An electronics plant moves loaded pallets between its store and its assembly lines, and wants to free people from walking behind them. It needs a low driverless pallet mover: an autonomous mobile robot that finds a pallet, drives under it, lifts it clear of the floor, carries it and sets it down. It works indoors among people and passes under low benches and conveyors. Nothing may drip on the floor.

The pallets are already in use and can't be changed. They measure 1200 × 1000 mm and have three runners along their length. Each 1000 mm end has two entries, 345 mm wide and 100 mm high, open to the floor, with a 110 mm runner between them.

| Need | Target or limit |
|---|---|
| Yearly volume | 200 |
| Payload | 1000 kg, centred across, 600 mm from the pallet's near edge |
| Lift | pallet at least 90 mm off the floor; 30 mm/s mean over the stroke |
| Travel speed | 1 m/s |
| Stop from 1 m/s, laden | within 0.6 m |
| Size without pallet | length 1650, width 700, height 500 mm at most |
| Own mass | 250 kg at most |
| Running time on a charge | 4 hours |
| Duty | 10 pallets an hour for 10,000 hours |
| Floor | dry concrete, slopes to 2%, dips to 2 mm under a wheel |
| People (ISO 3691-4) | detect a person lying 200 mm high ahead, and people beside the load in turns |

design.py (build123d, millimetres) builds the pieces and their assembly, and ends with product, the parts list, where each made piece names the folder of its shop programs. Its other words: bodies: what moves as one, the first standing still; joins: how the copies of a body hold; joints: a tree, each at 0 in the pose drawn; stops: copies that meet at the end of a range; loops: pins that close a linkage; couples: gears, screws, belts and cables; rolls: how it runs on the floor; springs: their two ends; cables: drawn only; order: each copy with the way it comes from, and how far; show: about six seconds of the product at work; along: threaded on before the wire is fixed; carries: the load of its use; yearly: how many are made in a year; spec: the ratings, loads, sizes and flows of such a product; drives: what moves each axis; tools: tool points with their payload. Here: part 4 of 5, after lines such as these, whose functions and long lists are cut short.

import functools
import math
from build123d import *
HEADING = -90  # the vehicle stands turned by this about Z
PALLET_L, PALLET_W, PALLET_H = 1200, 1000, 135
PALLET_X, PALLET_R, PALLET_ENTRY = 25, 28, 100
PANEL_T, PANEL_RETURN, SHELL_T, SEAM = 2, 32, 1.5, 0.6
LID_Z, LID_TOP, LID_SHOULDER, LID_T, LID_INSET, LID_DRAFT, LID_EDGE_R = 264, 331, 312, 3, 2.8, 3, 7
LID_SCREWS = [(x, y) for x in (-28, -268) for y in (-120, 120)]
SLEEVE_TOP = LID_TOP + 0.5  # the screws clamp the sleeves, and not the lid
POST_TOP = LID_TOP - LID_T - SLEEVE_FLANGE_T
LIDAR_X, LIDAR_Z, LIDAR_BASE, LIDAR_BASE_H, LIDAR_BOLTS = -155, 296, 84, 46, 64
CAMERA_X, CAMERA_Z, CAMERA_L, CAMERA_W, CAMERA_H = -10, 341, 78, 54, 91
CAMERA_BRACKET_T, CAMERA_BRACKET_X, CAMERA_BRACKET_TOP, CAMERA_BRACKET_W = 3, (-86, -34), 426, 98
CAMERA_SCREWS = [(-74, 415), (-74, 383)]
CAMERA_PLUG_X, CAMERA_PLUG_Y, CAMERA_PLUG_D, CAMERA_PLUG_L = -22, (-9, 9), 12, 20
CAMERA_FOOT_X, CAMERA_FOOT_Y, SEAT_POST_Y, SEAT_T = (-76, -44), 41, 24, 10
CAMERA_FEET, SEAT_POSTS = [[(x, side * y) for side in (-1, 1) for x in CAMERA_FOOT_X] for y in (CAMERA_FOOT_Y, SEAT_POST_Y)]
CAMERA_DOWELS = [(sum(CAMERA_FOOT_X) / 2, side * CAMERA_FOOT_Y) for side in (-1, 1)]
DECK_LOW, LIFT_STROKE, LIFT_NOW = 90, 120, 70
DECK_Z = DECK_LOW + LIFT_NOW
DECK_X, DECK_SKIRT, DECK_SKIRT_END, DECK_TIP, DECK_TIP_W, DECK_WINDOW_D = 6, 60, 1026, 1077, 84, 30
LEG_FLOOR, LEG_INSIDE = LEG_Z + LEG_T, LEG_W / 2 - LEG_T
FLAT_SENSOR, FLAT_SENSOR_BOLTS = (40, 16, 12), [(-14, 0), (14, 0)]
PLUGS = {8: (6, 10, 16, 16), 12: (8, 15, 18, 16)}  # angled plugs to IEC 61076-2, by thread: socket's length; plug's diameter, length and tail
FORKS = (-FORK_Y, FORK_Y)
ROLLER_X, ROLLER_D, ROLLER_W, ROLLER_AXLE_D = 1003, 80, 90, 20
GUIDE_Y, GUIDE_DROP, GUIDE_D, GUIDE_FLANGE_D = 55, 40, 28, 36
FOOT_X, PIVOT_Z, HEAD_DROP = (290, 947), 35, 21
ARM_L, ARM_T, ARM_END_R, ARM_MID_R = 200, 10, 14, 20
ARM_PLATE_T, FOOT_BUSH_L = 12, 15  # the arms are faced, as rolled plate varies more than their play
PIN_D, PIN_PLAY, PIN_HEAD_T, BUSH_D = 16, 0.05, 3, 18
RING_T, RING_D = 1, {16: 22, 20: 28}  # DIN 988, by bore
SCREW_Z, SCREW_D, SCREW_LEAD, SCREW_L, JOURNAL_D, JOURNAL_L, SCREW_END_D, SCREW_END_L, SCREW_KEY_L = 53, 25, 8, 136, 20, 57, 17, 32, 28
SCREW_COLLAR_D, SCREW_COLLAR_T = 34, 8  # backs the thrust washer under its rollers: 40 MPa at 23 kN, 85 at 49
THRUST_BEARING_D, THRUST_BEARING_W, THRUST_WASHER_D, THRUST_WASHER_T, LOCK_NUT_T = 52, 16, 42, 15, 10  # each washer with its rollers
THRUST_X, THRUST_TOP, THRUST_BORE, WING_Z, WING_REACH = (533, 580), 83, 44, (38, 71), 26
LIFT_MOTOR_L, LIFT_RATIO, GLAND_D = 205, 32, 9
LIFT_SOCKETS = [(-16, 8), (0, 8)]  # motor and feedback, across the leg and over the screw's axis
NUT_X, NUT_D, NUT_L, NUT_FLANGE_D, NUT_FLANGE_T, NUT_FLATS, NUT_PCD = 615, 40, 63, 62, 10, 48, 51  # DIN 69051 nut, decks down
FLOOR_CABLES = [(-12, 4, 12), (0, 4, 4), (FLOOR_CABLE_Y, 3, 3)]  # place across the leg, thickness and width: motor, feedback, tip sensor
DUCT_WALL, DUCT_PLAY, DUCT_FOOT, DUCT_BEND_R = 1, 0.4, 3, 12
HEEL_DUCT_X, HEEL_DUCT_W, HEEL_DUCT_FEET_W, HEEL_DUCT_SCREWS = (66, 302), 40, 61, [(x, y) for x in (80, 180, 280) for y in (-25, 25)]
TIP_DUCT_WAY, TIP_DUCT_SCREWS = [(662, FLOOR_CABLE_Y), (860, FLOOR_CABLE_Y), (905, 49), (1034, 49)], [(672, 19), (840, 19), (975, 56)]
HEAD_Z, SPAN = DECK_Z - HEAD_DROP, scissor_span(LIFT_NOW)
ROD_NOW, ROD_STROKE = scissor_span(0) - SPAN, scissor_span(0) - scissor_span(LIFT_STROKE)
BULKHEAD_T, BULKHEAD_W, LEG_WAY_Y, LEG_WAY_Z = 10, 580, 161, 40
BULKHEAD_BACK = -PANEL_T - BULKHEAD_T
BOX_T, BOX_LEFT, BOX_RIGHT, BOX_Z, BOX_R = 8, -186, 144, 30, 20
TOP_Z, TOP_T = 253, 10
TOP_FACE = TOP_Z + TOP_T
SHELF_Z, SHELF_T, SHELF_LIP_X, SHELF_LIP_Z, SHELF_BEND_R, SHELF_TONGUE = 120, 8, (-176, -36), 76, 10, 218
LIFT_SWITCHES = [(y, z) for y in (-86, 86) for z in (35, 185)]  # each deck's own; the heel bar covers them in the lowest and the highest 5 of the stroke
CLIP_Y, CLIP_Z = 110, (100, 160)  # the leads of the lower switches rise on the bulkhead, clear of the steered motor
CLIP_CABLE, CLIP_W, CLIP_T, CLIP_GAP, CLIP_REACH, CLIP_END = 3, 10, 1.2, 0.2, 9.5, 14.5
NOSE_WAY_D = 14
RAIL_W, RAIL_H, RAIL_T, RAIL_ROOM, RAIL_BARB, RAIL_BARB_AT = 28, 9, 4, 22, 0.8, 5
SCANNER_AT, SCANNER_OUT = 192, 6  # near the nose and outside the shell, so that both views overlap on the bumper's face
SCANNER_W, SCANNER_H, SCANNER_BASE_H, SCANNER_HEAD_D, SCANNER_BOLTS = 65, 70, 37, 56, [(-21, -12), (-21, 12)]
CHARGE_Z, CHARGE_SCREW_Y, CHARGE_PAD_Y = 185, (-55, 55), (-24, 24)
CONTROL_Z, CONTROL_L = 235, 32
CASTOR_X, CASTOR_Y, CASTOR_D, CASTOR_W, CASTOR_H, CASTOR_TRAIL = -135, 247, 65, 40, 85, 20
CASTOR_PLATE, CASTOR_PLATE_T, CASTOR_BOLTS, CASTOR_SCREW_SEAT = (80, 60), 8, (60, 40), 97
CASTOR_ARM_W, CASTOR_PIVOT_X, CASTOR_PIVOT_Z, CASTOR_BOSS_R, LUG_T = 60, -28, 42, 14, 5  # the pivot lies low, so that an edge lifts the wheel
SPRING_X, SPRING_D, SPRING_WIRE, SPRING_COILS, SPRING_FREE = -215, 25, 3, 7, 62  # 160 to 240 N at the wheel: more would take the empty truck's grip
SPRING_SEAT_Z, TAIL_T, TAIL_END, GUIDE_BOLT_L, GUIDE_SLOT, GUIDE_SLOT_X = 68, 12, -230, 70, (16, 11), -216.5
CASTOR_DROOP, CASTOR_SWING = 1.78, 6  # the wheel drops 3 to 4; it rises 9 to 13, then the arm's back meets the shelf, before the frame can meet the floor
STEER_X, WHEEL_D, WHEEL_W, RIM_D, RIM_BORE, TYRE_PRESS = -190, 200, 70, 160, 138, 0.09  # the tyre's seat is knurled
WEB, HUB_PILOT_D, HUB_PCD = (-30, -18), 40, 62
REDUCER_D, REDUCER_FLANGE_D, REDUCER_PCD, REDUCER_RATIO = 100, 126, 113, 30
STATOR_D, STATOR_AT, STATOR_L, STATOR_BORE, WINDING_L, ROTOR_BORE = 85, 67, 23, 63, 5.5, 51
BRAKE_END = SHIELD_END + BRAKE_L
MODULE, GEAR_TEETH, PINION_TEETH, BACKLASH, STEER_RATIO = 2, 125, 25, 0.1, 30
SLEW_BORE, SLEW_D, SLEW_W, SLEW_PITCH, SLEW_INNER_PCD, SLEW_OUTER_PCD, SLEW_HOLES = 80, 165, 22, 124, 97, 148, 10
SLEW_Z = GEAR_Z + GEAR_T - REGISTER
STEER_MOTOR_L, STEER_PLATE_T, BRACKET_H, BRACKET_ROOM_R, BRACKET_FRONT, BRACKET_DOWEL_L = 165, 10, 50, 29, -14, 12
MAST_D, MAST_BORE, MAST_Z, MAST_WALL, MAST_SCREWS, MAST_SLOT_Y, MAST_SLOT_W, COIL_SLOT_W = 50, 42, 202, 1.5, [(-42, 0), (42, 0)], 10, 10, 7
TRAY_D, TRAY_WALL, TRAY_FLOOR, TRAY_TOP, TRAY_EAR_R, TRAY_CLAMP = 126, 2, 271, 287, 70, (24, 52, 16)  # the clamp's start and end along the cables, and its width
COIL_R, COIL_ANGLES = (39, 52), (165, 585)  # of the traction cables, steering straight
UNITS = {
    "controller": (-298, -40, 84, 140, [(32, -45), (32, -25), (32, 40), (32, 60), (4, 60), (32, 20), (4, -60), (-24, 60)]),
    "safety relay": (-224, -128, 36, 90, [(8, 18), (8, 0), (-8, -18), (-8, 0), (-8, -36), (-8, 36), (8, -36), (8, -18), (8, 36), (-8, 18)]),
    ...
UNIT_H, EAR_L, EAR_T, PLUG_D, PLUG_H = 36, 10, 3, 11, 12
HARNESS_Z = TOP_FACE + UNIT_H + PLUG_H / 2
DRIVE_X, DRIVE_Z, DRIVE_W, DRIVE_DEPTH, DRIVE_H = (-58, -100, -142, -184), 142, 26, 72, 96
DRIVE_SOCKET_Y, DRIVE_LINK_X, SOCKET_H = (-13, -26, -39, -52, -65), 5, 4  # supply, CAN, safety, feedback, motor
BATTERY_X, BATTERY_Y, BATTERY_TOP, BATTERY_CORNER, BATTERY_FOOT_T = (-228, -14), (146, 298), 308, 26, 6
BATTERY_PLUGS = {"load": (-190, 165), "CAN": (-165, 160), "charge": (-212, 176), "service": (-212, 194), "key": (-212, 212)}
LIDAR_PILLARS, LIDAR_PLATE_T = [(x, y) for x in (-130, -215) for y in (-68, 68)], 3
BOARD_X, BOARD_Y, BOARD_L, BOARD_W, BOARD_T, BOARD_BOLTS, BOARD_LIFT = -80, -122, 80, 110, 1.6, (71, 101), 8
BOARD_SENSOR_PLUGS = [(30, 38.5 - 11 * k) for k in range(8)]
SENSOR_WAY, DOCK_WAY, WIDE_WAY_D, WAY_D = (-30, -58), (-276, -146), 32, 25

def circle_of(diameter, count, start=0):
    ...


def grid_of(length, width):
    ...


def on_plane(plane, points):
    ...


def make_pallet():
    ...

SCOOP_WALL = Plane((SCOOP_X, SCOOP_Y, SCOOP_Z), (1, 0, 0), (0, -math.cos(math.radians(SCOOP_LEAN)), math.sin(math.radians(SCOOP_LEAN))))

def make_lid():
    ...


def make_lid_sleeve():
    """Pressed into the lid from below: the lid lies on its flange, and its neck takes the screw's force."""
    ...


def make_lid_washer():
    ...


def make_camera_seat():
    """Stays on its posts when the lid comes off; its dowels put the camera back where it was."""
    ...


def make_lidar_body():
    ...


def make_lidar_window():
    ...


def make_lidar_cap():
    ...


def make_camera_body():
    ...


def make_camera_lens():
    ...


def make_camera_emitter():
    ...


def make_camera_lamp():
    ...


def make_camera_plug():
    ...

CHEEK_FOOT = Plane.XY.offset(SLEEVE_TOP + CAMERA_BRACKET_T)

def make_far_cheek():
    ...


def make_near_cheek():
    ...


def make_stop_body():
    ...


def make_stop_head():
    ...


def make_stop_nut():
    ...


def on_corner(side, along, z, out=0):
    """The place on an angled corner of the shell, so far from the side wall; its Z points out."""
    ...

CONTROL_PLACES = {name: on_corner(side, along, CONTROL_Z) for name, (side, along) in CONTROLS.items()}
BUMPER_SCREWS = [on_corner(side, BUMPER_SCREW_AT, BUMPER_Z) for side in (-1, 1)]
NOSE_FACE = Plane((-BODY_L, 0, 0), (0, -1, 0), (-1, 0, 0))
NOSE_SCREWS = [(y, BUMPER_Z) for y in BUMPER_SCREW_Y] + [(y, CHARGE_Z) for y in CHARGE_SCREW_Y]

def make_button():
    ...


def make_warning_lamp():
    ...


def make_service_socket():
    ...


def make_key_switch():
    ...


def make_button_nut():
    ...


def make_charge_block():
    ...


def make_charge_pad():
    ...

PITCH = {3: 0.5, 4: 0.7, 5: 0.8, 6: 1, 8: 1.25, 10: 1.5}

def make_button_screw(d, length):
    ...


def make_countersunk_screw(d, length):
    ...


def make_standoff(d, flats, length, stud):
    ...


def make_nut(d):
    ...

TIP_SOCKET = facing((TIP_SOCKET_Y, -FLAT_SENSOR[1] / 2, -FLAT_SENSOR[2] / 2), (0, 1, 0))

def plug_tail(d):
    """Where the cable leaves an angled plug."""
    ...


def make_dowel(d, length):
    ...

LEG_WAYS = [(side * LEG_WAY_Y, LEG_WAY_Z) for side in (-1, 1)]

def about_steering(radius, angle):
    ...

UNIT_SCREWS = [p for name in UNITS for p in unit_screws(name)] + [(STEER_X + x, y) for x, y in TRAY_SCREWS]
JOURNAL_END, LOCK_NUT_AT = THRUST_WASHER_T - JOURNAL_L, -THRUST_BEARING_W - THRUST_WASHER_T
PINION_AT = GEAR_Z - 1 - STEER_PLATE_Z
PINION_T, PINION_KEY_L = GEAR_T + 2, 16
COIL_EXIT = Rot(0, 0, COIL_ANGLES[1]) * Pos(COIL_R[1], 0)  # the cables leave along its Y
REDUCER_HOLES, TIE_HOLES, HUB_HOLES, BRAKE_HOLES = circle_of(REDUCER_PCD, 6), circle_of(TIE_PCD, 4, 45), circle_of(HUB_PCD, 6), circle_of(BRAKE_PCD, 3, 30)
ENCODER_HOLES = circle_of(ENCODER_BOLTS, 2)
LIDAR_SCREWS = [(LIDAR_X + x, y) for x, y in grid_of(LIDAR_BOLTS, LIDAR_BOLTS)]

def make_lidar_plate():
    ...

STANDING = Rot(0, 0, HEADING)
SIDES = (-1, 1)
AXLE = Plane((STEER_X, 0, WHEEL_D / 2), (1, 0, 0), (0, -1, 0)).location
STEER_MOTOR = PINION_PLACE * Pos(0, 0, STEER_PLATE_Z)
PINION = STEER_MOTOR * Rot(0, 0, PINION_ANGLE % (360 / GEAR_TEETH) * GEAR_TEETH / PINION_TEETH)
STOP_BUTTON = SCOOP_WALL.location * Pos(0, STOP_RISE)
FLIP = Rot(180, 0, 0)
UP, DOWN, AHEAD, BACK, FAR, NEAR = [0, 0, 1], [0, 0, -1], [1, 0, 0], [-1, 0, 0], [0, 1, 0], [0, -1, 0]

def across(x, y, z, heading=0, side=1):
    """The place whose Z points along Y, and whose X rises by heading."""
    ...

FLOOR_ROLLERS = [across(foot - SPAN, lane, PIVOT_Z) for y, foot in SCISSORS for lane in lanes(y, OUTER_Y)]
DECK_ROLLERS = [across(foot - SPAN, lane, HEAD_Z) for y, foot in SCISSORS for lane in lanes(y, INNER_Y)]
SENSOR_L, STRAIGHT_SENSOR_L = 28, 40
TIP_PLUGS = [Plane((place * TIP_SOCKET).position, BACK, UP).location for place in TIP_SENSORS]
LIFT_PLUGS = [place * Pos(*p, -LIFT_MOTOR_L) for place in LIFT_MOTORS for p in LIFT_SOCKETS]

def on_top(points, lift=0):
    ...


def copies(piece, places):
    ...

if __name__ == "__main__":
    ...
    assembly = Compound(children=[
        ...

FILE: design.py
        *copies(make_button_screw(5, 12), [p * Pos(0, 0, RAIL_T) for p in BUMPER_SCREWS]),  # Bumper screw
        *copies(make_nut(5), [p * Pos(0, 0, -SHELL_T) * FLIP for p in BUMPER_SCREWS]),  # Bumper nut
        STANDING * NOSE_FACE.location * Pos(0, CHARGE_Z) * make_charge_block(),  # Charging block-1
        *copies(make_charge_pad(), on_plane(NOSE_FACE, [(y, CHARGE_Z) for y in CHARGE_PAD_Y])),  # Charging pad
        *copies(make_button_screw(5, 12), on_plane(NOSE_FACE.offset(RAIL_T), NOSE_SCREWS)),  # Nose screw
        STANDING * CONTROL_PLACES["key"] * make_key_switch(),  # Key switch-1
        STANDING * CONTROL_PLACES["reset"] * make_button(),  # Reset button-1
        STANDING * CONTROL_PLACES["release"] * make_key_switch(),  # Release button-1
        STANDING * CONTROL_PLACES["socket"] * make_service_socket(),  # Service socket-1
        *copies(make_warning_lamp(), [CONTROL_PLACES["near lamp"], CONTROL_PLACES["far lamp"]]),  # Warning lamp
        *copies(make_button_nut(), CONTROL_PLACES.values()),  # Button nut
        *copies(make_standoff(5, 8, LIDAR_Z - LIDAR_PLATE_T - TOP_FACE, 8), on_top(LIDAR_PILLARS)),  # Lidar pillar
        STANDING * make_lidar_plate(),  # Lidar plate-1
        STANDING * Pos(LIDAR_X, 0, 0) * make_lidar_body(),  # Lidar body-1
        STANDING * Pos(LIDAR_X, 0, 0) * make_lidar_window(),  # Lidar window-1
        STANDING * Pos(LIDAR_X, 0, 0) * make_lidar_cap(),  # Lidar cap-1
        *copies(make_button_screw(5, 10), [Pos(*p, LIDAR_Z - LIDAR_PLATE_T) * FLIP for p in LIDAR_SCREWS] + [Pos(*p, LIDAR_Z) for p in LIDAR_PILLARS]),  # Lidar screw
        *copies(make_standoff(5, 8, POST_TOP - TOP_FACE, 8), on_top(LID_SCREWS)),  # Lid post
        *copies(make_standoff(5, 8, POST_TOP - SEAT_T - TOP_FACE, 8), on_top(SEAT_POSTS)),  # Seat post
        STANDING * make_camera_seat(),  # Camera seat-1
        *copies(make_countersunk_screw(5, 20), [Pos(*p, POST_TOP) for p in SEAT_POSTS]),  # Seat screw
        *copies(make_dowel(5, 20), [Pos(*p, POST_TOP - 8) for p in CAMERA_DOWELS]),  # Camera dowel
        STANDING * make_lid(),  # Lid-1
        *copies(make_lid_sleeve(), [Pos(*p) for p in LID_SCREWS + CAMERA_FEET]),  # Lid sleeve
        *copies(make_lid_washer(), [Pos(*p, SLEEVE_TOP) for p in LID_SCREWS]),  # Lid washer
        *copies(make_button_screw(5, 20), [Pos(*p, SLEEVE_TOP + 1) for p in LID_SCREWS] + on_plane(CHEEK_FOOT, CAMERA_FEET)),  # Lid screw
        STANDING * STOP_BUTTON * make_stop_body(),  # Stop button body-1
        STANDING * STOP_BUTTON * make_stop_head(),  # Stop button head-1
        STANDING * STOP_BUTTON * make_stop_nut(),  # Stop button nut-1
        STANDING * make_near_cheek(),  # Near camera cheek-1
        STANDING * make_far_cheek(),  # Far camera cheek-1
        STANDING * make_camera_body(),  # Camera body-1
        STANDING * make_camera_lens(),  # Camera lens-1
        *copies(make_camera_emitter(), [Pos(0, 0, z) for z in (41, 78)]),  # Camera emitter
        STANDING * make_camera_lamp(),  # Camera lamp-1
        *copies(make_camera_plug(), [Pos(CAMERA_PLUG_X, y, CAMERA_Z) for y in CAMERA_PLUG_Y]),  # Camera plug
        *copies(make_button_screw(4, 8), [across(x, side * (CAMERA_W / 2 + CAMERA_BRACKET_T), z, side=side) for side in SIDES for x, z in CAMERA_SCREWS]),  # Camera screw
        STANDING * Pos(PALLET_X + PALLET_L / 2, 0, DECK_Z - PALLET_ENTRY) * make_pallet(),  # Pallet-1
    ])


# ---- The product


def names(piece, count, group=0):
    """The copies of one group, where each group has so many."""
    return [f"{piece}-{group * count + k + 1}" for k in range(count)]


def one(piece, index=0):
    return f"{piece}-{index + 1}"


def made(folder, material, finish, **more):
    return {"folder": folder, "material": material, "finish": finish, **more}


def bought(name, material, finish, grams, **more):
    return {"bought": name, "material": material, "finish": finish, "grams": grams, **more}


def thread(d, start, end, male=False, pitch=None):
    return {"male": male, "d": d, "pitch": pitch or PITCH[d], "from": list(start), "to": list(end)}


def tapped(d, points, start, end):
    return [thread(d, (*p, start), (*p, end)) for p in points]


def standoff(d, length, stud, grams):
    return bought(f"male-female hexagon standoff M{d} x {length} + {stud}", "steel", "zinc steel", grams, threads=[thread(d, (0, 0, 0), (0, 0, -stud), True), thread(d, (0, 0, length), (0, 0, max(1, length - 14)))])


def barrel(name, length, finish):
    return bought(name, "brass", finish, 15, threads=[thread(12, (0, 0, 0), (0, 0, length), True, 1)])


def flat_sensor(reach, *socket):
    return bought(f"flat photoelectric sensor 40 x 16 x 12 with {'an M8 socket' if socket else 'a lead'}, 24 V, {reach}", "pc", "black plastic", 12, threads=[*tapped(3, FLAT_SENSOR_BOLTS, 0, -9), *socket])


def plug_thread(d, place=Location(), male=False):
    return thread(d, *[(place * Pos(0, 0, z)).position for z in (0, -PLUGS[d][0])], male, 1)


def angled_plug(d, grams):
    return bought(f"angled M{d} plug with a coupling nut, moulded on its cable", "pa6", "black plastic", grams, threads=[plug_thread(d)])


def shim_ring(bore, grams):
    return bought(f"shim ring {bore} x {RING_D[bore]} x {RING_T}, steel, DIN 988", "steel strip, cold rolled", "bright steel", grams)


S235, S355, DC01, C45, CRMO, ALU = "mild steel S235", "structural steel S355", "steel DC01", "steel C45", "alloy steel 42CrMo4", "aluminium 6061-T6"
HARD_ALU, SOFT_ALU, FREE_CUTTING, BRONZE, POM, ABS = "aluminium 7075-T6", "aluminium 1050-H14", "free-cutting steel 11SMnPb30", "phosphor bronze", "acetal (POM)", "ABS"
BLACK, GREY = "#24282e paint", "#2f3236 paint"
BUSH = bought("wrapped composite bush 16 x 18 x 10", "mild steel strip with sintered bronze and PTFE lining", "tin-plated steel", 4)
CIRCLIP = bought("shaft circlip DIN 471 16 x 1, groove 15.2 x 1.1", "spring steel", "blackened spring steel", 0.8, flexible=True)
BALL_SCREW = f"ground ball screw and nut 25 x {SCREW_LEAD}, four circuits, thread {SCREW_L} long, thrust collar {SCREW_COLLAR_D} x {SCREW_COLLAR_T}, 29 kN, 71 kN static"
THRUST_BEARING = "double-direction needle roller and axial cylindrical roller bearing 20 x 52 x 46, axial 33.5 kN, 76 kN static"
LIFT_MOTOR = f"servo gear motor 48 V 400 W, 3000 rpm, 4500 at most, planetary gearbox {LIFT_RATIO}:1, 38 N m, hollow keyed output, brake, absolute multi-turn encoder, M12 sockets"
STEER_GEARMOTOR = f"servo gear motor 48 V 200 W, planetary gearbox {STEER_RATIO}:1, 17 N m, encoder, flying leads"
SLEWING_RING = "bolted crossed roller bearing 80 x 165 x 22, static 50.9 kN"
REDUCER = f"sealed planetary wheel reducer {REDUCER_RATIO}:1, 130 N m, 260 in an emergency stop, with hub bearings for 675 kg"
MOTOR = "frameless servo motor 85 x 23, 48 V 750 W, 2.4 N m at 3000 rpm"
BRAKE = "spring-applied motor brake with encoder seat, 6 N m, 24 V 20 W"
ENCODER = "magnetic encoder kit, bore 8, 4096 steps, with commutation tracks"
CASTOR = "low heavy-duty swivel castor, top plate 80 x 60 tapped M8, 85 high, 65 x 40 polyurethane, 250 kg"
LIDAR = "2D navigation lidar, 360 degrees, 24 V 8 W, Ethernet"
CAMERA = "3D pallet recognition camera 24 V 10 W, Ethernet"
STOP = "emergency stop button 16 mm, 28 mm head, twist release, 2 NC"
PANEL_THREAD = [thread(22, (0, 0, 0), (0, 0, -12), True, 1)]
CHARGER = "charging contact block, two pads, 60 V 30 A"

pieces = {
    "Bulkhead": made("bulkhead", S355, BLACK),
    "Drive wall": made("drive_wall", S235, BLACK),
    "Battery wall": made("battery_wall", S235, BLACK),
    "Top plate": made("top_plate", S355, BLACK),
    "Drive shelf": made("drive_shelf", S235, BLACK),
    "Battery shelf": made("battery_shelf", S235, BLACK),
    "Castor lug": made("castor_lug", S235, BLACK),
    "Belly plate": made("belly_plate", S235, BLACK),
    "Leg": made("leg", S355, GREY),
    "Thrust lug": made("thrust_lug", S355, GREY),
    "Heel duct": made("heel_duct", "PA12", "black plastic"),
    "Tip duct": made("tip_duct", "PA12", "black plastic"),
    "Leg nose": made("leg_nose", S235, GREY),
    "Castor arm": made("castor_arm", ALU, "black anodised aluminium"),
    "Castor pin": made("castor_pin", CRMO, "zinc steel"),
    "Castor spring": made("castor_spring", "spring steel", "zinc steel"),
    "Roller spacer": made("roller_spacer", FREE_CUTTING, "zinc steel"),
    "Roller axle": made("roller_axle", CRMO, "zinc steel"),
    "Thrust block": made("thrust_block", ALU, "anodised aluminium"),
    "Side shim": made("side_shim", DC01, "zinc steel"),
    "Bearing cap": made("bearing_cap", S355, "zinc steel"),
    "Nut block": made("nut_block", C45, "blackened steel"),
    "Push rod": made("push_rod", S355, "blackened steel"),
    "Inner arm": made("scissor_arm", S355, GREY),
    "Outer arm": made("scissor_arm", S355, GREY),
    "Deck block": made("deck_block", ALU, "black anodised aluminium"),
    "Head pin": made("head_pin", CRMO, "nickel"),
    "Top axle": made("top_axle", CRMO, "nickel"),
    "Track roller": made("track_roller", CRMO, "blackened steel"),
    "Scissor pin": made("scissor_pin", CRMO, "nickel"),
    "Foot pin": made("foot_pin", CRMO, "nickel"),
    "Foot spacer": made("foot_spacer", POM, "black plastic"),
    "Deck": made("deck", S355, GREY),
    "Deck nose": made("deck_nose", S235, GREY),
    "Heel bar": made("heel_bar", S355, GREY),
    "Guide shoe": made("guide_shoe", BRONZE, "bronze"),
    "Steering gear": made("steering_gear", C45, "blackened steel"),
    "Spigot ring": made("spigot_ring", ALU, "anodised aluminium"),
    "Steering motor bracket": made("steering_motor_bracket", ALU, "anodised aluminium"),
    "Cable mast": made("cable_mast", "PA12", "black plastic"),
    "Cable tray": made("cable_tray", "PA12", "black plastic"),
    "Pinion": made("pinion", CRMO, "blackened steel"),
    "Wheel carrier": made("wheel_carrier", HARD_ALU, "anodised aluminium"),
    "Wheel hub": made("wheel_hub", C45, "blackened steel"),
    "Motor housing": made("motor_housing", ALU, "black anodised aluminium"),
    "Rotor shaft": made("rotor_shaft", CRMO, "steel"),
    "End shield": made("end_shield", C45, "blackened steel"),
    "Motor cover": made("motor_cover", SOFT_ALU, "black anodised aluminium"),
    "Distribution board": made("distribution_board", "FR4", "green"),
    "Load panel": made("load_panel", DC01, BLACK),
    "Shell": made("shell", DC01, BLACK),
    "Lidar plate": made("lidar_plate", S235, "zinc steel"),
    "Lid": made("lid", ABS, "#a9c1f4 plastic"),
    "Near camera cheek": made("near_camera_cheek", S355, GREY),
    "Far camera cheek": made("far_camera_cheek", S355, GREY),
    "Camera seat": made("camera_seat", S235, "zinc steel"),
    "Lid sleeve": made("lid_sleeve", FREE_CUTTING, "zinc steel"),
    "Castor plate": bought(CASTOR, "steel", "blackened steel", 310, threads=tapped(8, grid_of(*CASTOR_BOLTS), 0, -CASTOR_PLATE_T)),
    "Castor fork": bought(CASTOR, "steel", "blackened steel", 250),
    "Castor wheel": bought(CASTOR, "polyurethane on aluminium", "black plastic", 230),
    "Load roller": bought("pallet truck load roller 80 x 90, polyurethane on steel, bore 47", "polyurethane on steel", "#3a3634 plastic", 1250),
    "Roller bearing inner": {"bought": "BEARING 6204"},
    "Roller bearing outer": {"bought": "BEARING 6204"},
    "Front bearing inner": {"bought": "BEARING 6003"},
    "Front bearing outer": {"bought": "BEARING 6003"},
    "Rear bearing inner": {"bought": "BEARING 6002"},
    "Rear bearing outer": {"bought": "BEARING 6002"},
    "Thrust bearing inner": bought(THRUST_BEARING, "bearing steel", "steel", 230),
    "Thrust bearing outer": bought(THRUST_BEARING, "bearing steel", "steel", 180),
    "Ball screw": bought(BALL_SCREW, "bearing steel", "bright steel", 735, threads=[thread(JOURNAL_D, (0, 0, JOURNAL_END), (0, 0, LOCK_NUT_AT + 2), True, 1)]),
    "Ball nut": bought(BALL_SCREW, "bearing steel", "grey steel", 440),
    "Lock nut": bought("self-locking slotted shaft nut M20 x 1, 32 x 10", "steel", "blackened steel", 35, threads=[thread(JOURNAL_D, (0, 0, LOCK_NUT_AT), (0, 0, LOCK_NUT_AT - LOCK_NUT_T), pitch=1)]),
    "Lift motor": bought(LIFT_MOTOR, "aluminium and steel", "black paint", 2600, threads=[plug_thread(12, Pos(*p, -LIFT_MOTOR_L), True) for p in LIFT_SOCKETS]),
    "Lift motor plug": angled_plug(12, 8),
    "Lift output": bought(LIFT_MOTOR, "steel", "steel", 120),
    "Steering motor": bought(STEER_GEARMOTOR, "aluminium and steel", "black paint", 1900),
    "Steering output": bought(STEER_GEARMOTOR, "steel", "steel", 140, threads=tapped(5, [(0, 0)], PINION_AT + PINION_T - 0.5, PINION_AT + PINION_T - 12.5)),
    "Slewing ring outer": bought(SLEWING_RING, "bearing steel", "ground steel", 1479),
    "Slewing ring inner": bought(SLEWING_RING, "bearing steel", "ground steel", 1121, threads=tapped(5, circle_of(SLEW_INNER_PCD, SLEW_HOLES), SLEW_W, 0)),
    "Reducer case": bought(REDUCER, "steel", "grey paint", 2500),
    "Reducer input": bought(REDUCER, "steel", "steel", 100),
    "Reducer output": bought(REDUCER, "steel", "steel", 900, threads=tapped(8, HUB_HOLES, WEB[1], WEB[1] + 16)),
    "Tyre": bought("press-on polyurethane tyre 200 x 70 on a steel band, bore 160, 92 Shore A, 800 kg", "polyurethane on steel", "#4a3b30 plastic", 1900),
    "Stator": bought(MOTOR, "laminated silicon steel", "steel", 291),
    "End winding": bought(MOTOR, "copper, potted", "copper", 85),
    "Rotor": bought(MOTOR, "steel ring with neodymium magnets", "nickel", 191),
    "Brake body": bought(BRAKE, "steel", "zinc steel", 613, threads=tapped(3, ENCODER_HOLES, BRAKE_END, BRAKE_END - 8)),
    "Brake armature": bought(BRAKE, "steel", "nitrided grey steel", 207),
    "Brake disc": bought(BRAKE, "steel hub, aluminium disc with linings", "black linings", 80),
    "Encoder case": bought(ENCODER, "pa6", "black plastic", 20),
    "Encoder ring": bought(ENCODER, "steel", "steel", 35),
    "Arm bush": BUSH,
    "Block bush": BUSH,
    "Roller bush": BUSH,
    "Castor bush": BUSH,
    "Foot bush": {**BUSH, "bought": f"wrapped composite bush 16 x 18 x {FOOT_BUSH_L}", "grams": 6},
    "Circlip": CIRCLIP,
    "Axle circlip": bought("shaft circlip DIN 471 20 x 1.2, groove 19 x 1.3", "spring steel", "blackened spring steel", 1.3, flexible=True),
    "Castor circlip": CIRCLIP,
    "Screw key": bought(f"parallel key DIN 6885 A 5 x 5 x {SCREW_KEY_L}", "steel C45", "steel", 5),
    "Drive key": bought("parallel key DIN 6885 A 5 x 5 x 20", "steel C45", "steel", 4),
    "Pinion key": bought("parallel key DIN 6885 A 5 x 5 x 16", "steel C45", "steel", 3),
    "Brake key": bought("parallel key DIN 6885 A 4 x 4 x 16", "steel C45", "steel", 2),
    "Foot shim": shim_ring(PIN_D, 1.4),
    "Axle shim": shim_ring(ROLLER_AXLE_D, 2.4),
    "Lid washer": bought("large or penny washer ISO7093 M5, 15 x 1, zinc steel", "mild steel", "zinc steel", 1.2),
    "Cable clip": bought("nylon P-clip 3 mm, 10 wide, M4, black", "pa6", "black plastic", 0.5, flexible=True),
    "Pinion washer": bought("penny washer 5.3 x 20 x 1.5", "steel", "zinc steel", 3),
    "Shoe washer": bought("penny washer 4.3 x 16 x 1.5", "steel", "zinc steel", 2),
    "Rod washer": bought("penny washer 8.4 x 30 x 3", "steel", "zinc steel", 15),
    "Wave washer": bought("wave spring washer for a bearing of 35, 34.6 x 29 x 0.4, 60 N", "spring steel", "bright steel", 0.9, flexible=True),
    "Guide bolt": bought(f"shoulder screw 10 x {GUIDE_BOLT_L}, M8, 12.9", "steel", "blackened steel", 56, threads=[thread(8, (0, 0, -GUIDE_BOLT_L), (0, 0, -GUIDE_BOLT_L - 13), True)]),
    "Board standoff": standoff(3, BOARD_LIFT, 6, 2),
    "Lidar pillar": standoff(5, LIDAR_Z - LIDAR_PLATE_T - TOP_FACE, 8, 12),
    "Lid post": standoff(5, POST_TOP - TOP_FACE, 8, 25),
    "Seat post": standoff(5, POST_TOP - SEAT_T - TOP_FACE, 8, 21),
    "Proximity switch": barrel("inductive proximity switch M12 x 1, 24 V, 6 mm", SENSOR_L, "nickel"),
    "Straight-ahead switch": barrel("fail-safe inductive switch M12 x 1, 24 V, 4 mm, two safe outputs", STRAIGHT_SENSOR_L, "nickel"),
    "Dock sensor": flat_sensor("polarised, to a reflector at 1 m"),
    "Pallet sensor": flat_sensor("background suppression at 60 mm"),
    "Tip sensor": flat_sensor("300 mm", plug_thread(8, TIP_SOCKET, True)),
    "Tip sensor plug": angled_plug(8, 3),
    "Safety scanner": bought("safety laser scanner 65 x 65 x 70, 24 V 4 W, 270 degrees, four protective fields to 2 m chosen by safe inputs, two safe outputs", "pc", "black plastic", 280, threads=tapped(5, SCANNER_BOLTS, 0, 10)),
    "Controller": bought("SLAM vehicle controller 24 V 20 W, CAN, Ethernet, digital I/O", "aluminium", "dark grey paint", 700),
    "Safety relay": bought("configurable two-channel safety relay with speed and position monitor for two encoders, field select outputs and contactor feedback, 24 V 3 W", "pa6", "yellow plastic", 200),
    "Fuse block": bought("fuse block 58 V: 40 A drives, 5 A converter", "pa6", "black plastic", 130),
    "Contactor": bought("sealed DC contactor 100 A with mirror contact, coil 24 V 4 W", "pa6", "grey plastic", 200),
    "Precharge relay": bought("precharge relay 60 V with 47 ohm resistor and link voltage monitor, control 24 V", "pa6", "grey plastic", 60),
    "Converter": bought("isolated DC-DC converter 48 V to 24 V, 150 W", "aluminium", "aluminium", 260),
    "Radio": bought("Wi-Fi client with inner antenna, power over Ethernet, 3 W", "abs", "light grey plastic", 80),
    "Servo drive": bought("servo drive 48 V 20 A, 60 A peak, CANopen, safe torque off, 24 V inputs for logic, brake supply and brake release", "aluminium", "black anodised aluminium", 330),
    "Battery": bought("lithium iron phosphate battery pack 48 V 24 Ah in a steel case, with protection, fuse, thermistor, CAN, key-switched main relay and two fused charging ports", "steel case", "#27406e paint", 11000),
    **{name: bought(f"open rubber grommet, hole {hole}, wall {wall}", "rubber EPDM", "black rubber", grams)
       for name, hole, wall, grams in (("Wide grommet", WIDE_WAY_D, BOX_T, 4), ("Grommet", WAY_D, BOX_T, 3), ("Long grommet", WAY_D, TOP_T, 4),
                                       ("Bumper grommet", NOSE_WAY_D, SHELL_T, 1))},
    "Feedback cable bush": bought("push-in rubber cable bush, hole 8, cable 5", "rubber EPDM", "black rubber", 0.5),
    "Motor cable bush": bought("push-in rubber cable bush, hole 10, cable 7", "rubber EPDM", "black rubber", 1),
    "Bumper rail": bought("carrier rail 28 x 9 x 705 for a clip-on safety bumper, bent and drilled to order", "aluminium", "black anodised aluminium", 290),
    "Bumper": bought("clip-on safety bumper 36 x 40 x 705 with tapered ends, sealed switching chamber, two channels, made to order", "rubber EPDM", "black rubber", 520),
    "Charging block": bought(CHARGER, "pa6", "black plastic", 70),
    "Charging pad": bought(CHARGER, "copper", "copper", 20),
    "Key switch": bought("panel key switch 22 mm, 24 V to 60 V, 1 NO", "zinc", "nickel", 50, threads=PANEL_THREAD),
    "Reset button": bought("panel push button 22 mm, momentary, 24 V, 1 NO", "zinc", "nickel", 40, threads=PANEL_THREAD),
    "Release button": bought("panel key button 22 mm, spring return, key comes out only at rest, 24 V, 2 NO and 2 positively opening NC", "zinc", "nickel", 55, threads=PANEL_THREAD),
    "Service socket": bought("panel socket 22 mm, keyed, four shrouded poles, 60 V 10 A", "zinc", "nickel", 35, threads=PANEL_THREAD),
    "Warning lamp": bought("panel flashing lamp with buzzer 22 mm, 24 V 1 W", "pc", "#c8781e plastic", 20, threads=PANEL_THREAD),
    "Button nut": bought("panel ring nut M22 x 1", "brass", "nickel", 8, threads=[thread(22, (0, 0, -SHELL_T), (0, 0, -SHELL_T - 5), pitch=1)]),
    "Lidar body": bought(LIDAR, "aluminium", "#1c1f2c paint", 600, threads=tapped(5, grid_of(LIDAR_BOLTS, LIDAR_BOLTS), LIDAR_Z, LIDAR_Z + 10)),
    "Lidar window": bought(LIDAR, "pc", "#5a141e plastic", 130),
    "Lidar cap": bought(LIDAR, "pc", "black plastic", 25),
    "Stop button body": bought(STOP, "pa6", "#ecd48a plastic", 10, threads=[thread(16, (0, 0, 0), (0, 0, -9.5), True, 1)]),
    "Stop button head": bought(STOP, "pa6", "#cf2440 plastic", 6),
    "Stop button nut": bought("panel ring nut M16 x 1", "pa6", "grey plastic", 1.5, threads=[thread(16, (0, 0, -LID_T), (0, 0, -LID_T - 4), pitch=1)]),
    "Camera body": bought(CAMERA, "aluminium", "#22252a paint", 620, threads=[thread(4, (x, side * CAMERA_W / 2, z), (x, side * (CAMERA_W / 2 - 9), z)) for side in SIDES for x, z in CAMERA_SCREWS]),
    "Camera lens": bought(CAMERA, "glass", "#23236e plastic", 6),
    "Camera emitter": bought(CAMERA, "pc", "#c9ccd2 plastic", 1),
    "Camera lamp": bought(CAMERA, "pc", "#c9ccd2 plastic", 0.3),
    "Camera plug": bought(CAMERA, "brass", "nickel", 12),
    "Pallet": bought("three-runner plastic pallet 1200 x 1000", "HDPE", "#4a9be0 plastic", 15000, prop=True),
}
for size, uses in {
    "ISO4762 M3x6": ["Board screw"], "ISO4762 M3x8": ["Encoder screw"], "ISO4762 M4x10": ["Drive screw", "Unit screw"], "ISO4762 M4x12": ["Shoe screw"], "ISO4762 M4x45": ["Brake screw"],
    "ISO4762 M5x12": ["Pinion screw"], "ISO4762 M5x16": ["Steering motor screw"], "ISO4762 M5x20": ["Lift motor screw"], "ISO4762 M5x25": ["Cap screw", "Slewing screw"], "ISO4762 M5x30": ["Gear screw"], "ISO4762 M5x70": ["Tie screw"],
    "ISO4762 M6x12": ["Battery screw"], "ISO4762 M6x25": ["Reducer screw"], "ISO4762 M6x60": ["Bracket screw"], "ISO4762 M8x20": ["Castor screw"], "ISO4762 M8x25": ["Carrier screw", "Wheel screw"], "ISO4762 M8x40": ["Foot screw"],
    "ISO7380 M3x8": ["Pallet sensor screw"], "ISO7380 M4x8": ["Camera screw", "Clip screw", "Duct screw"], "ISO7380 M4x12": ["Belly screw", "Mast screw"], "ISO7380 M5x8": ["Shell screw"], "ISO7380 M5x10": ["Lidar screw"],
    "ISO7380 M5x12": ["Bumper screw", "Nose screw"], "ISO7380 M5x16": ["Scanner screw"], "ISO7380 M5x20": ["Lid screw"], "ISO7380 M6x10": ["Panel screw"], "ISO7380 M6x20": ["Nut screw"], "ISO7380 M8x16": ["Rod screw"], "ISO7380 M8x20": ["Side screw"],
    "ISO10642 M3x12": ["Tip sensor screw"], "ISO10642 M3x16": ["Dock sensor screw"], "ISO10642 M5x20": ["Seat screw"], "ISO10642 M6x16": ["Deck screw"],
    "ISO4032 M5": ["Bumper nut"], "ISO4035 M8": ["Guide nut"], "ISO4035 M12x1": ["Sensor nut"], "ISO2338 12x26": ["Stop pin"], "ISO2338 5x20": ["Carrier dowel", "Bracket dowel", "Camera dowel"],
}.items():
    pieces.update({use: {"bought": size} for use in uses})
pieces["Side screw"]["finish"] = pieces["Lid screw"]["finish"] = "stainless steel"
pieces["Shell screw"]["finish"] = pieces["Panel screw"]["finish"] = pieces["Tip sensor screw"]["finish"] = "blackened steel"

bodies, joins, joints, loops, couples, stops, springs = {"frame": ["Bulkhead-1"]}, [], [], [], [], [], []


def stood(vector):
    """A point or direction of the vehicle, as it stands."""
    return [round(c, 6) + 0 for c in Vector(*vector).rotate(Axis.Z, HEADING)]


def joint(name, kind, on, at, axis, parts, **more):
    bodies[name] = parts
    joints.append({"name": name, "type": kind, "on": on, "moves": name, "at": stood(at), "axis": stood(axis), **more})


def join(kind, *pairs):
    joins.extend([a, b, kind] for a, b in pairs)


def put(parts, way=None, travel=0, **more):
    return {"put": [parts] if isinstance(parts, str) else parts, **({"from": stood(way), "travel": travel} if way else {}), **more}


def group(name, way, travel, *steps, **more):
    return [{"group": name, "steps": list(steps)}, put("@" + name, way, travel, **more)]


# All screws on the frame, castors, lifts and drives get medium threadlocker; ball screws, thrust bearings, rods, guide shoes and gear teeth are greased.
# Wrapped bushes and rubber bushes are drawn at the size of their seats, without the oversize that they are sold with

# Frame: MIG welded, then powder coated. The steering bearing's seat is machined in the welded wheel box, before the legs are welded on.
# The lifts' and tip sensors' cables are laid on the legs' floors before the ducts, and plugged in once the motors and sensors are in place
join("weld", *[("Bulkhead-1", b) for b in ("Drive wall-1", "Battery wall-1", "Top plate-1", "Drive shelf-1", "Battery shelf-1", *names("Leg", 2), *names("Castor lug", 4))],
     *[(f"{side} wall-1", b) for side in ("Drive", "Battery") for b in ("Top plate-1", f"{side} shelf-1")], ("Drive wall-1", "Battery wall-1"), *zip(names("Leg", 2), names("Leg nose", 2)),
     *[(one("Leg", k), lug) for k in range(2) for lug in names("Thrust lug", 2, k)],
     *[(shelf_, lug) for k, shelf_ in enumerate(("Drive shelf-1", "Battery shelf-1")) for lug in names("Castor lug", 2, k)])
join("press", ("Stop pin-2", "Top plate-1"), ("Stop pin-3", "Top plate-1"))
order = [put("Bulkhead-1"), put("Drive wall-1", BACK, 30), put("Battery wall-1", FAR, 30), put("Top plate-1", UP, 30), put("Drive shelf-1", NEAR, 130), put("Battery shelf-1", FAR, 170), put(names("Castor lug", 4), DOWN, 120),
         put(names("Leg", 2), AHEAD, 30), put(names("Leg nose", 2), AHEAD, 30), put(names("Thrust lug", 4), UP, 50), put(["Stop pin-2", "Stop pin-3"], UP, 40),
         put(names("Heel duct", 2) + names("Tip duct", 2), UP, 70), put(names("Duct screw", 18), UP, 70),
         put([*names("Wide grommet", 2), "Grommet-2"], FAR, 12), put("Grommet-1", NEAR, 12), put(names("Long grommet", 2), UP, 16), put(names("Long grommet", 2, 1), AHEAD, 16),
         put("Dock sensor-1", AHEAD, 15), put(names("Dock sensor screw", 2), BACK, 20)]


def pinned(pin, shims, circlip):
    """A pin through both walls of a leg, with its four shim rings."""
    return [put(shims[1:3], UP, 65), *group(f"shimmed {pin}", NEAR, 160, put(pin), put(shims[0], FAR, 160)), put(shims[3], FAR, 6), put(circlip, FAR, 6)]

# Sprung castors. On a flat floor an arm stands clear of both stops; it droops where the floor falls away
for k, (side, hand) in enumerate(zip(SIDES, ("near", "far"))):
    y, out = side * CASTOR_Y, [0, side, 0]
    arm_, bushes = one("Castor arm", k), names("Castor bush", 2, k)
    joint(f"{hand} castor arm", "hinge", "frame", (CASTOR_PIVOT_X, y, CASTOR_PIVOT_Z), FAR, [arm_, *bushes, one("Castor plate", k), *names("Castor screw", 4, k)], range=[-CASTOR_DROOP, CASTOR_SWING])
    join("press", *[(b, arm_) for b in bushes])
    joint(f"{hand} castor swivel", "hinge", f"{hand} castor arm", (CASTOR_X, y, CASTOR_H), UP, [one("Castor fork", k)])
    joint(f"{hand} castor wheel", "hinge", f"{hand} castor swivel", (CASTOR_X - CASTOR_TRAIL, y, CASTOR_D / 2), FAR, [one("Castor wheel", k)])
    stops += [{"joint": f"{hand} castor arm", "at": -CASTOR_DROOP, "between": [arm_, one("Guide bolt", k)]},
              {"joint": f"{hand} castor arm", "at": CASTOR_SWING, "between": [arm_, ("Drive shelf-1", "Battery shelf-1")[k]]}]
    springs.append({"copy": one("Castor spring", k), "from": ["frame", stood((SPRING_X, y, SHELF_Z))], "to": [f"{hand} castor arm", stood((SPRING_X, y, SPRING_SEAT_Z))]})
    order += [*group(f"{hand} castor", DOWN, 130, put(arm_), put(bushes[0], NEAR, 15), put(bushes[1], FAR, 15), put([one(p, k) for p in ("Castor plate", "Castor fork", "Castor wheel")], DOWN, 60),
                     put(names("Castor screw", 4, k), UP, 40), put(one("Castor spring", k), UP, 40)),
              put(one("Castor pin", k), out, 90), put(one("Castor circlip", k), [0, -side, 0], 6), put(one("Guide bolt", k), DOWN, 90), put(one("Guide nut", k), UP, 10)]
order += [put("Load panel-1", UP, 240), put(names("Panel screw", 6), AHEAD, 15), put("Pallet sensor-1", BACK, 20), put(names("Pallet sensor screw", 2), AHEAD, 12)]

# Lift: screw > nut > trunnions > rods > slider pins > arms > decks; the thrust goes back by the block and its lugs into the leg.
# Each screw pushes 23 kN as the decks meet a pallet of 1000 kg, and 49 kN at the drives' peak.
# At both ends of the stroke the rods stop on the block's wings. The jig that reams the foot pins' holes seats on the lugs, which keeps the stops true to the scissors.
# Each pair of arms is pressed on its stubs with a gauge pin through the centre bushes, which lines them up.
joint("lift", "slide", "frame", (DECK_X, 0, DECK_Z - GUIDE_DROP), UP,
      [*names("Deck", 2), *names("Deck nose", 2), "Heel bar-1", *names("Guide shoe", 2), *names("Shoe washer", 2), *names("Shoe screw", 2), *names("Deck block", 4), *names("Block bush", 8), *names("Deck screw", 8), "Pallet-1"], range=[-LIFT_NOW, LIFT_STROKE - LIFT_NOW])
stops += [{"joint": "lift", "at": at, "between": ["Push rod-1", "Thrust block-1"]} for at in (-LIFT_NOW, LIFT_STROKE - LIFT_NOW)]
join("weld", *zip(names("Deck", 2), names("Deck nose", 2)), *[("Heel bar-1", deck) for deck in names("Deck", 2)])
join("rests", *[("Pallet-1", deck) for deck in names("Deck", 2)])
for k, (y, hand) in enumerate(zip(FORKS, ("near", "far"))):
    rods, scissors, pinning = f"{hand} rods", [], []
    joint(rods, "slide", "frame", (NUT_X + ROD_NOW, y, SCREW_Z), AHEAD,
          [one("Nut block", k), one("Ball nut", k), *names("Nut screw", 6, k), *names("Push rod", 2, k), *names("Rod washer", 2, k), *names("Rod screw", 2, k), *names("Scissor pin", 2, 2 + k), *names("Circlip", 2, 2 + k)], range=[-ROD_NOW, ROD_STROKE - ROD_NOW])
    stops += [{"joint": rods, "at": at, "between": [one("Push rod", 2 * k), one("Thrust block", k)]} for at in (-ROD_NOW, ROD_STROKE - ROD_NOW)]
    joint(f"{hand} screw", "hinge", "frame", (THRUST_X[1], y, SCREW_Z), AHEAD, [one(p, k) for p in ("Ball screw", "Lock nut", "Screw key", "Lift output", "Thrust bearing inner")])
    couples.append({"follows": f"{hand} screw", "drive": rods, "ratio": -360 / SCREW_LEAD, "between": [one("Ball screw", k), one("Ball nut", k)], "unit": True})
    for j, foot in enumerate(FOOT_X):
        n, tag = 2 * k + j, f"{hand} {('heel', 'tip')[j]}"
        inner, outer, spacers, foot_bushes = [names(piece, 2, n) for piece in ("Inner arm", "Outer arm", "Foot spacer", "Foot bush")]
        inner_bushes, outer_bushes = names("Arm bush", 4, n), [b for pair in zip(foot_bushes, names("Arm bush", 2, 8 + n)) for b in pair]
        block, block_bushes = one("Deck block", n), names("Block bush", 2, n)
        joint(f"{tag} outer arms", "hinge", "frame", (foot, y, PIVOT_Z), FAR, [*outer, *outer_bushes, *spacers, one("Top axle", n)])
        joint(f"{tag} inner arms", "hinge", f"{tag} outer arms", (foot - SPAN / 2, y, (PIVOT_Z + HEAD_Z) / 2), FAR, [*inner, *inner_bushes, one("Head pin", n), one("Scissor pin", n), one("Circlip", n)])
        loops += [{"between": [f"{tag} inner arms", "lift"], "at": stood((foot, y, HEAD_Z)), "axis": stood(FAR)}, {"between": [f"{tag} inner arms", rods], "at": stood((foot - SPAN, y, PIVOT_Z)), "axis": stood(FAR)}]
        join("press", *[(a, one("Head pin", n)) for a in inner], *[(a, one("Top axle", n)) for a in outer], *[(b, block) for b in block_bushes], *[(b, (inner + outer)[i // 2]) for i, b in enumerate(inner_bushes + outer_bushes)], *zip(spacers, foot_bushes))
        rollers = {}
        for track_, on, first, places in (("floor", rods, 2 * n, FLOOR_ROLLERS), ("deck", f"{tag} outer arms", 8 + 2 * n, DECK_ROLLERS)):
            for i in range(2):
                name, pair = f"{tag} {track_} roller {i + 1}", [one("Track roller", first + i), one("Roller bush", first + i)]
                joint(name, "hinge", on, (places[2 * n + i] * Pos(0, 0, ARM_T / 2)).position, FAR, pair)
                join("press", pair)
                rollers[track_, i] = group(name, *((DOWN, 40) if track_ == "floor" else ((NEAR, FAR)[i], 30)), put(pair[0]), put(pair[1], FAR, 15))
        bushed = lambda arms, bushes, i: group(f"bushed {arms[i]}", (NEAR, FAR)[i], 15, put(arms[i]), put(bushes[2 * i:2 * i + 2], (FAR, NEAR)[i], 18))
        scissors += [*group(f"{tag} inner frame", UP, 60, put(block), put(block_bushes[0], NEAR, 15), put(block_bushes[1], FAR, 15), put(one("Head pin", n), NEAR, 110), *bushed(inner, inner_bushes, 0), *bushed(inner, inner_bushes, 1)),
                     *rollers["floor", 0], *rollers["floor", 1], put(one("Scissor pin", 4 + n), NEAR, 140), put(one("Circlip", 4 + n), FAR, 6),
                     *group(f"{tag} outer frame", None, 0, put(one("Top axle", n)), *rollers["deck", 0], *rollers["deck", 1], *bushed(outer, outer_bushes, 0), *bushed(outer, outer_bushes, 1), put(spacers[0], NEAR, 8), put(spacers[1], FAR, 8),
                            path=[stood((35, 0, 0)), stood((0, 0, 150))]),
                     put(one("Scissor pin", n), NEAR, 140), put(one("Circlip", n), FAR, 6)]
        pinning += pinned(one("Foot pin", n), names("Foot shim", 4, n), one("Circlip", 8 + n))
    order += group(f"{hand} lift", UP, 80,
                   put(one("Thrust block", k)), put([one("Thrust bearing inner", k), one("Thrust bearing outer", k)], AHEAD, 55), put(one("Bearing cap", k), AHEAD, 25), put(names("Cap screw", 4, k), AHEAD, 30),
                   *group(f"{hand} ball screw", AHEAD, 100, put([one("Ball screw", k), one("Ball nut", k)]), put(one("Nut block", k), AHEAD, 105), put(names("Nut screw", 6, k), BACK, 25)),
                   put(one("Lock nut", k), BACK, 50), put(one("Screw key", k), path=[stood((0, 4, 0)), stood((-35, 0, 0))]),
                   put([one("Lift motor", k), one("Lift output", k)], BACK, 40), put(names("Lift motor screw", 4, k), BACK, 25),
                   *[step for i, side in enumerate(SIDES) for step in (put(one("Push rod", 2 * k + i), [0, side, 0], 40), put(one("Rod washer", 2 * k + i), [0, side, 0], 5), put(one("Rod screw", 2 * k + i), [0, side, 0], 20))],
                   *scissors)
    order += [*pinning, put(names("Side screw", 2, 2 * k), NEAR, 25), put(names("Side screw", 2, 2 * k + 1), FAR, 25),
              put(names("Side shim", 2, k), UP, 35), put(names("Lift motor plug", 2, k), path=[stood((-10, 0, 0)), stood((0, 0, 45)), stood((25, 0, 0)), stood((0, 0, 70))]),
              put(one("Tip sensor", k), UP, 45), put(names("Tip sensor screw", 2, k), AHEAD, 15), put(one("Tip sensor plug", k), DOWN, 10)]
    inners, outers = names("Roller bearing inner", 2, k), names("Roller bearing outer", 2, k)
    joint(f"{hand} load roller", "hinge", "frame", (ROLLER_X, y, ROLLER_D / 2), FAR, [one("Load roller", k), *outers])
    join("press", *[(b, one("Load roller", k)) for b in outers])
    order += [*group(f"{hand} roller", UP, 90, put(one("Load roller", k)), put([inners[0], outers[0]], NEAR, 20), put([inners[1], outers[1]], FAR, 20)),
              put(names("Roller spacer", 2, k), UP, 60), *pinned(one("Roller axle", k), names("Axle shim", 4, k), one("Axle circlip", k))]
order += [*group("platform", UP, 100, put("Heel bar-1"), put("Deck-1", NEAR, 20), put("Deck-2", FAR, 20), put(names("Deck nose", 2), AHEAD, 60)),
          put(names("Deck screw", 8), UP, 20), put(names("Guide shoe", 2), BACK, 35), put(names("Shoe washer", 2), AHEAD, 5), put(names("Shoe screw", 2), AHEAD, 15),
          put(names("Proximity switch", 4), BACK, 30), put(names("Sensor nut", 4), BACK, 25), put(names("Cable clip", 4), BACK, 10), put(names("Clip screw", 4), BACK, 12)]

# Steering and traction. The range is the controller's; the stop pins meet 1.5 degrees beyond it.
joint("steer", "hinge", "frame", (STEER_X, 0, SLEW_Z), UP,
      ["Steering gear-1", "Slewing ring outer-1", *names("Gear screw", 10), "Stop pin-1", "Wheel carrier-1", *names("Carrier screw", 4), *names("Foot screw", 4), *names("Carrier dowel", 2), "Cable mast-1", *names("Mast screw", 2),
       "Reducer case-1", *names("Reducer screw", 6), "Motor housing-1", "Wave washer-1", "Stator-1",
       *names("End winding", 2), "Front bearing outer-1", "Rear bearing outer-1", "End shield-1", "Brake body-1", "Brake armature-1", *names("Brake screw", 3), "Encoder case-1", *names("Encoder screw", 2), "Motor cover-1", "Feedback cable bush-1", "Motor cable bush-1", *names("Tie screw", 4)], range=[-90, 90])
joint("steering pinion", "hinge", "frame", STEER_MOTOR.position, UP, ["Steering output-1", "Pinion-1", "Pinion key-1", "Pinion washer-1", "Pinion screw-1"])
joint("traction", "hinge", "steer", AXLE.position, FAR, ["Wheel hub-1", "Tyre-1", "Reducer output-1", *names("Wheel screw", 6)])
joint("traction rotor", "hinge", "steer", (AXLE * Pos(0, 0, STATOR_AT)).position, FAR,
      ["Rotor shaft-1", "Rotor-1", "Reducer input-1", "Drive key-1", "Brake key-1", "Front bearing inner-1", "Rear bearing inner-1", "Brake disc-1", "Encoder ring-1"])
couples += [{"follows": "steering pinion", "drive": "steer", "ratio": -GEAR_TEETH / PINION_TEETH, "between": ["Pinion-1", "Steering gear-1"]},
            {"follows": "traction rotor", "drive": "traction", "ratio": REDUCER_RATIO, "between": ["Reducer input-1", "Reducer output-1"], "unit": True}]
join("glue", ("Stator-1", "Motor housing-1"), ("Rotor-1", "Rotor shaft-1"), ("Encoder ring-1", "Rotor shaft-1"))
join("press", ("Tyre-1", "Wheel hub-1"), ("Feedback cable bush-1", "Motor cover-1"), ("Motor cable bush-1", "Motor housing-1"), ("Stop pin-1", "Steering gear-1"), *[(d, "Wheel carrier-1") for d in names("Carrier dowel", 2)],
     *[(d, "Steering motor bracket-1") for d in names("Bracket dowel", 2)], *[(p, "Rotor shaft-1") for p in ("Front bearing inner-1", "Rear bearing inner-1")])
order += group("steer-drive unit", DOWN, 280,
               put("Wheel carrier-1"), put(names("Carrier dowel", 2), UP, 15), *group("turntable", UP, 20, put("Steering gear-1"), put("Cable mast-1", DOWN, 80), put(names("Mast screw", 2), DOWN, 15)),
               put(names("Carrier screw", 4), UP, 35), put(names("Foot screw", 4), DOWN, 45), put("Stop pin-1", UP, 20),
               put(["Slewing ring outer-1", "Slewing ring inner-1"], UP, 65), put(names("Gear screw", 10), UP, 40), put("Spigot ring-1", UP, 45),
               put(["Reducer case-1", "Reducer input-1", "Reducer output-1"], FAR, 15), put(names("Reducer screw", 6), FAR, 30),
               *group("wheel", FAR, 70, put("Wheel hub-1"), put("Tyre-1", NEAR, 80)), put(names("Wheel screw", 6), FAR, 30),
               *group("traction motor", NEAR, 55, put("Motor housing-1"), put(["Stator-1", *names("End winding", 2)], NEAR, 50), put("Wave washer-1", NEAR, 60),
                      *group("rotor", NEAR, 100, put("Rotor shaft-1"), put("Rotor-1", NEAR, 100), put(["Front bearing inner-1", "Front bearing outer-1"], FAR, 50), put(["Rear bearing inner-1", "Rear bearing outer-1"], NEAR, 60), put(["Drive key-1", "Brake key-1"], AHEAD, 10)),
                      put("End shield-1", NEAR, 60), put(["Brake body-1", "Brake armature-1", "Brake disc-1"], NEAR, 50), put(names("Brake screw", 3), NEAR, 50), put("Encoder ring-1", NEAR, 12), put("Encoder case-1", NEAR, 15), put(names("Encoder screw", 2), NEAR, 12)),
               put("Motor cover-1", NEAR, 55), put(names("Tie screw", 4), NEAR, 80), put(["Feedback cable bush-1", "Motor cable bush-1"], UP, 15))
order += [put(names("Slewing screw", 10), UP, 30),
          *group("steering drive", DOWN, 250, put("Steering motor bracket-1"), put(names("Bracket dowel", 2), UP, 15), put(["Steering motor-1", "Steering output-1"], DOWN, 35), put(names("Steering motor screw", 4), DOWN, STEER_MOTOR_L + 20),
                 put("Pinion key-1", list(Vector(1, 0, 0).rotate(Axis.Z, PINION.orientation.Z)), 10), put("Pinion-1", UP, 45), put("Pinion washer-1", UP, 25), put("Pinion screw-1", UP, 15)),
          put(names("Bracket screw", 3), DOWN, 65), put(["Proximity switch-5", "Straight-ahead switch-1"], UP, 25), put(["Sensor nut-5", "Sensor nut-6"], UP, 30), put("Belly plate-1", DOWN, 40), put(names("Belly screw", 4), DOWN, 15)]

# Electrics and covers
join("snap", ("Bumper-1", "Bumper rail-1"))
join("press", *[(sleeve, "Lid-1") for sleeve in names("Lid sleeve", 8)], *[(dowel, "Camera seat-1") for dowel in names("Camera dowel", 2)])
PANEL_DEVICES = ["Reset button-1", "Release button-1", "Warning lamp-1"], ["Key switch-1", "Service socket-1", "Warning lamp-2"]
order += [put([f"{name.capitalize()}-1" for name in UNITS], UP, 20), put("Cable tray-1", UP, 30), put(names("Unit screw", len(UNIT_SCREWS)), UP, 15), put(names("Servo drive", 4), NEAR, 130), put(names("Drive screw", 8), NEAR, 12),
          put(names("Board standoff", 4), UP, 10), put("Distribution board-1", UP, 10), put(names("Board screw", 4), UP, 10), put("Battery-1", UP, 190), put(names("Battery screw", 3), UP, 15),
          put(names("Safety scanner", 2), UP, 20), put(names("Scanner screw", 4), DOWN, 20),
          *group("shell", BACK, 350, put("Shell-1"), put("Bumper grommet-1", [-1, -1, 0], 12), put("Bumper rail-1", BACK, 30),
                 *[step for k, side in enumerate(SIDES) for step in (put([*PANEL_DEVICES[k], one("Bumper screw", k)], [-1, side, 0], 40), put([*names("Button nut", 3, k), one("Bumper nut", k)], [1, -side, 0], 35))]),
          put(names("Shell screw", 2), NEAR, 12), put(names("Shell screw", 2, 1), FAR, 12), put(["Charging block-1", *names("Charging pad", 2)], BACK, 10), put(names("Nose screw", 4), BACK, 35), put("Bumper-1", BACK, 20),
          put(names("Lidar pillar", 4) + names("Lid post", 4) + names("Seat post", 4), UP, 12),
          *group("camera seat", UP, 15, put("Camera seat-1"), put(names("Camera dowel", 2), UP, 12)), put(names("Seat screw", 4), UP, 25),
          *group("lidar", UP, 30, put("Lidar plate-1"), put(["Lidar body-1", "Lidar window-1", "Lidar cap-1"], UP, 10), put(names("Lidar screw", 4), DOWN, 15)), put(names("Lidar screw", 4, 1), UP, 15),
          *group("lid", UP, 140, put("Lid-1"), put(names("Lid sleeve", 8), DOWN, 8), put(["Stop button body-1", "Stop button head-1"], list(SCOOP_WALL.z_dir), 35), put("Stop button nut-1", list(-SCOOP_WALL.z_dir), 28)),
          *group("camera", UP, 20, put(["Camera body-1", "Camera lens-1", *names("Camera emitter", 2), "Camera lamp-1", *names("Camera plug", 2)]), put("Near camera cheek-1", NEAR, 10), put("Far camera cheek-1", FAR, 10),
                 put(names("Camera screw", 2), NEAR, 12), put(names("Camera screw", 2, 1), FAR, 12)),
          put(names("Lid washer", 4), UP, 5), put(names("Lid screw", 8), UP, 25), put("Pallet-1", UP, 120)]


# ---- Cables


def cable(d, finish, *corners):
    """A cable along straight runs, bent at 4 d where there is room. A corner is (x, y, z), or (x, y, z, body) off the frame."""
    points, on = [Vector(*tuple(c)[:3]) for c in corners], [(*c, "frame")[3] for c in corners]
    runs = [b - a for a, b in zip(points, points[1:])]
    ways = [run.normalized() for run in runs]
    wanted = [0, *[4 * d * math.tan(math.radians(a.get_angle(b)) / 2) for a, b in zip(ways, ways[1:])], 0]
    room = [min(1, run.length / (a + b or 1)) for run, a, b in zip(runs, wanted, wanted[1:])]
    cuts = [want * min(room[max(k - 1, 0):k + 1]) for k, want in enumerate(wanted)]
    through = []
    for k, way in enumerate(ways):
        start, end = points[k] + way * cuts[k], points[k + 1] - way * cuts[k + 1]
        through += [[body, stood(p), stood(way)] for body, p in [(on[k], start), (on[k + 1], end)][:1 + ((end - start).length > 0.5)]]
    return {"d": d, "finish": finish, "through": through}


def plug(name, index):
    x, y, _, _, plugs = UNITS[name]
    return x + plugs[index][0], y + plugs[index][1], HARNESS_Z


def out_of_drive(drive, socket, z, shift=0):
    """Up from a servo drive's socket to the height z."""
    x, y = DRIVE_X[drive] + shift, BOX_LEFT + DRIVE_SOCKET_Y[socket]
    return [(x, y, DRIVE_Z + DRIVE_H + SOCKET_H), (x, y, z)]


def into_board(socket, z):
    x, y = BOARD_X + socket[0], BOARD_Y + socket[1]
    return [(x, y, z), (x, y, TOP_FACE + BOARD_LIFT + BOARD_T)]


def along_leg(k, lane):
    """Through the bulkhead, and down to its place in the heel duct."""
    (y, d, _), way = FLOOR_CABLES[lane], LEG_WAYS[k][0] + 5.5 * (lane - 1)
    return [(10, way, LEG_WAY_Z), (HEEL_DUCT_X[0] - 12, FORKS[k] + y, LEG_FLOOR + (d + DUCT_PLAY) / 2)]


def into_lift_motor(k, lane):
    run, tail = along_leg(k, lane), (LIFT_PLUGS[2 * k + lane] * plug_tail(12)).position
    return [(LEG_WAY_X[lane], LEG_WAYS[k][0] + 5.5 * (lane - 1), LEG_WAY_Z), *run, (tail.X, tail.Y, run[-1][2]), tail]


def from_tip(k):
    """From a tip sensor through both ducts and under the lift's drive, to the bulkhead's back."""
    tail, fork, z = (TIP_PLUGS[k] * plug_tail(8)).position, FORKS[k], LEG_FLOOR + (FLOOR_CABLES[2][1] + DUCT_PLAY) / 2
    down = [tail, tail + Vector(0, 8, 0), (tail.X - 8, fork + TIP_DUCT_WAY[-1][1], z)]
    return [*down, *[(u, fork + v, z) for u, v in TIP_DUCT_WAY[-2:0:-1]], *along_leg(k, 2)[::-1], (LEG_WAY_X[2], LEG_WAYS[k][0] + 5.5, LEG_WAY_Z)]


def coiled(z, rise_x):
    """From the tray's clamp, round the coil and down the mast."""
    (inner, outer), (first, last), count = COIL_R, COIL_ANGLES, 9
    turns = [(*about_steering(inner + (outer - inner) * k / count, first + (last - first) * k / count), z, "steer" if k < count / 2 else "frame") for k in range(count, -1, -1)]
    return [(Pos(STEER_X, 0) * COIL_EXIT * Pos(0, TRAY_CLAMP[1] + 20, z)).position, *turns, (STEER_X + rise_x, MAST_SLOT_Y, z, "steer"), (STEER_X + rise_x - 9, MAST_SLOT_Y, TROUGH_Z, "steer")]


def from_control(name, z, reach=13, beside=0):
    """From the back of a device in the shell, inward and up to the height z."""
    end, bend = [(CONTROL_PLACES[name] * Pos(beside, 0, -CONTROL_L - more)).position for more in (0, reach)]
    return [end, bend, (bend.X, bend.Y, z)]


def from_scanner(k):
    """From a scanner's flank, and in behind the shell."""
    return [on_corner(SIDES[k], SCANNER_AT - SCANNER_W / 2 - more, SCANNER_LEAD_Z, SCANNER_OUT - 12).position for more in (0, 12)]


def from_lift_switch(index):
    """The lead of a lower switch turns back to the bulkhead, and rises in its clips."""
    y, z = LIFT_SWITCHES[index]
    turn, x, riser = -SENSOR_L - 10, BULKHEAD_BACK - CLIP_T - CLIP_CABLE / 2, math.copysign(CLIP_Y, y)
    start = [(2 - SENSOR_L, y, z), (turn, y, z)]
    return [*start, (turn, riser, z), (x, riser, z), *to_sensor_input(index, x, riser)] if z < CLIP_Z[0] else [*start, *to_sensor_input(index, turn, y)]


def battery_plug(name):
    return *BATTERY_PLUGS[name], BATTERY_LANE


def to_sensor_input(index, x, y):
    """From a riser at x, y: under the top plate, up through it and over to the board."""
    u, v = [a + b for a, b in zip(SENSOR_WAY, [*circle_of(13, 6, 15), (0, 0)][index])]
    under, over = TOP_Z - 35 + 3.5 * index, TOP_FACE + 26 + 3.5 * index
    return [(x, y, under), (u, v, under), (u, v, over), *into_board(BOARD_SENSOR_PLUGS[index + 1], over)]


POWER, MOTOR_LEADS, FEEDBACK, SIGNAL, DATA, SAFETY = "orange rubber", "orange rubber", "green rubber", "grey rubber", "violet rubber", "yellow rubber"
HIGH_LANE, BATTERY_LANE, TRAY_LANE, ACROSS_X = HARNESS_Z + 11, BATTERY_TOP + PLUG_H / 2, TRAY_TOP + 5, -252
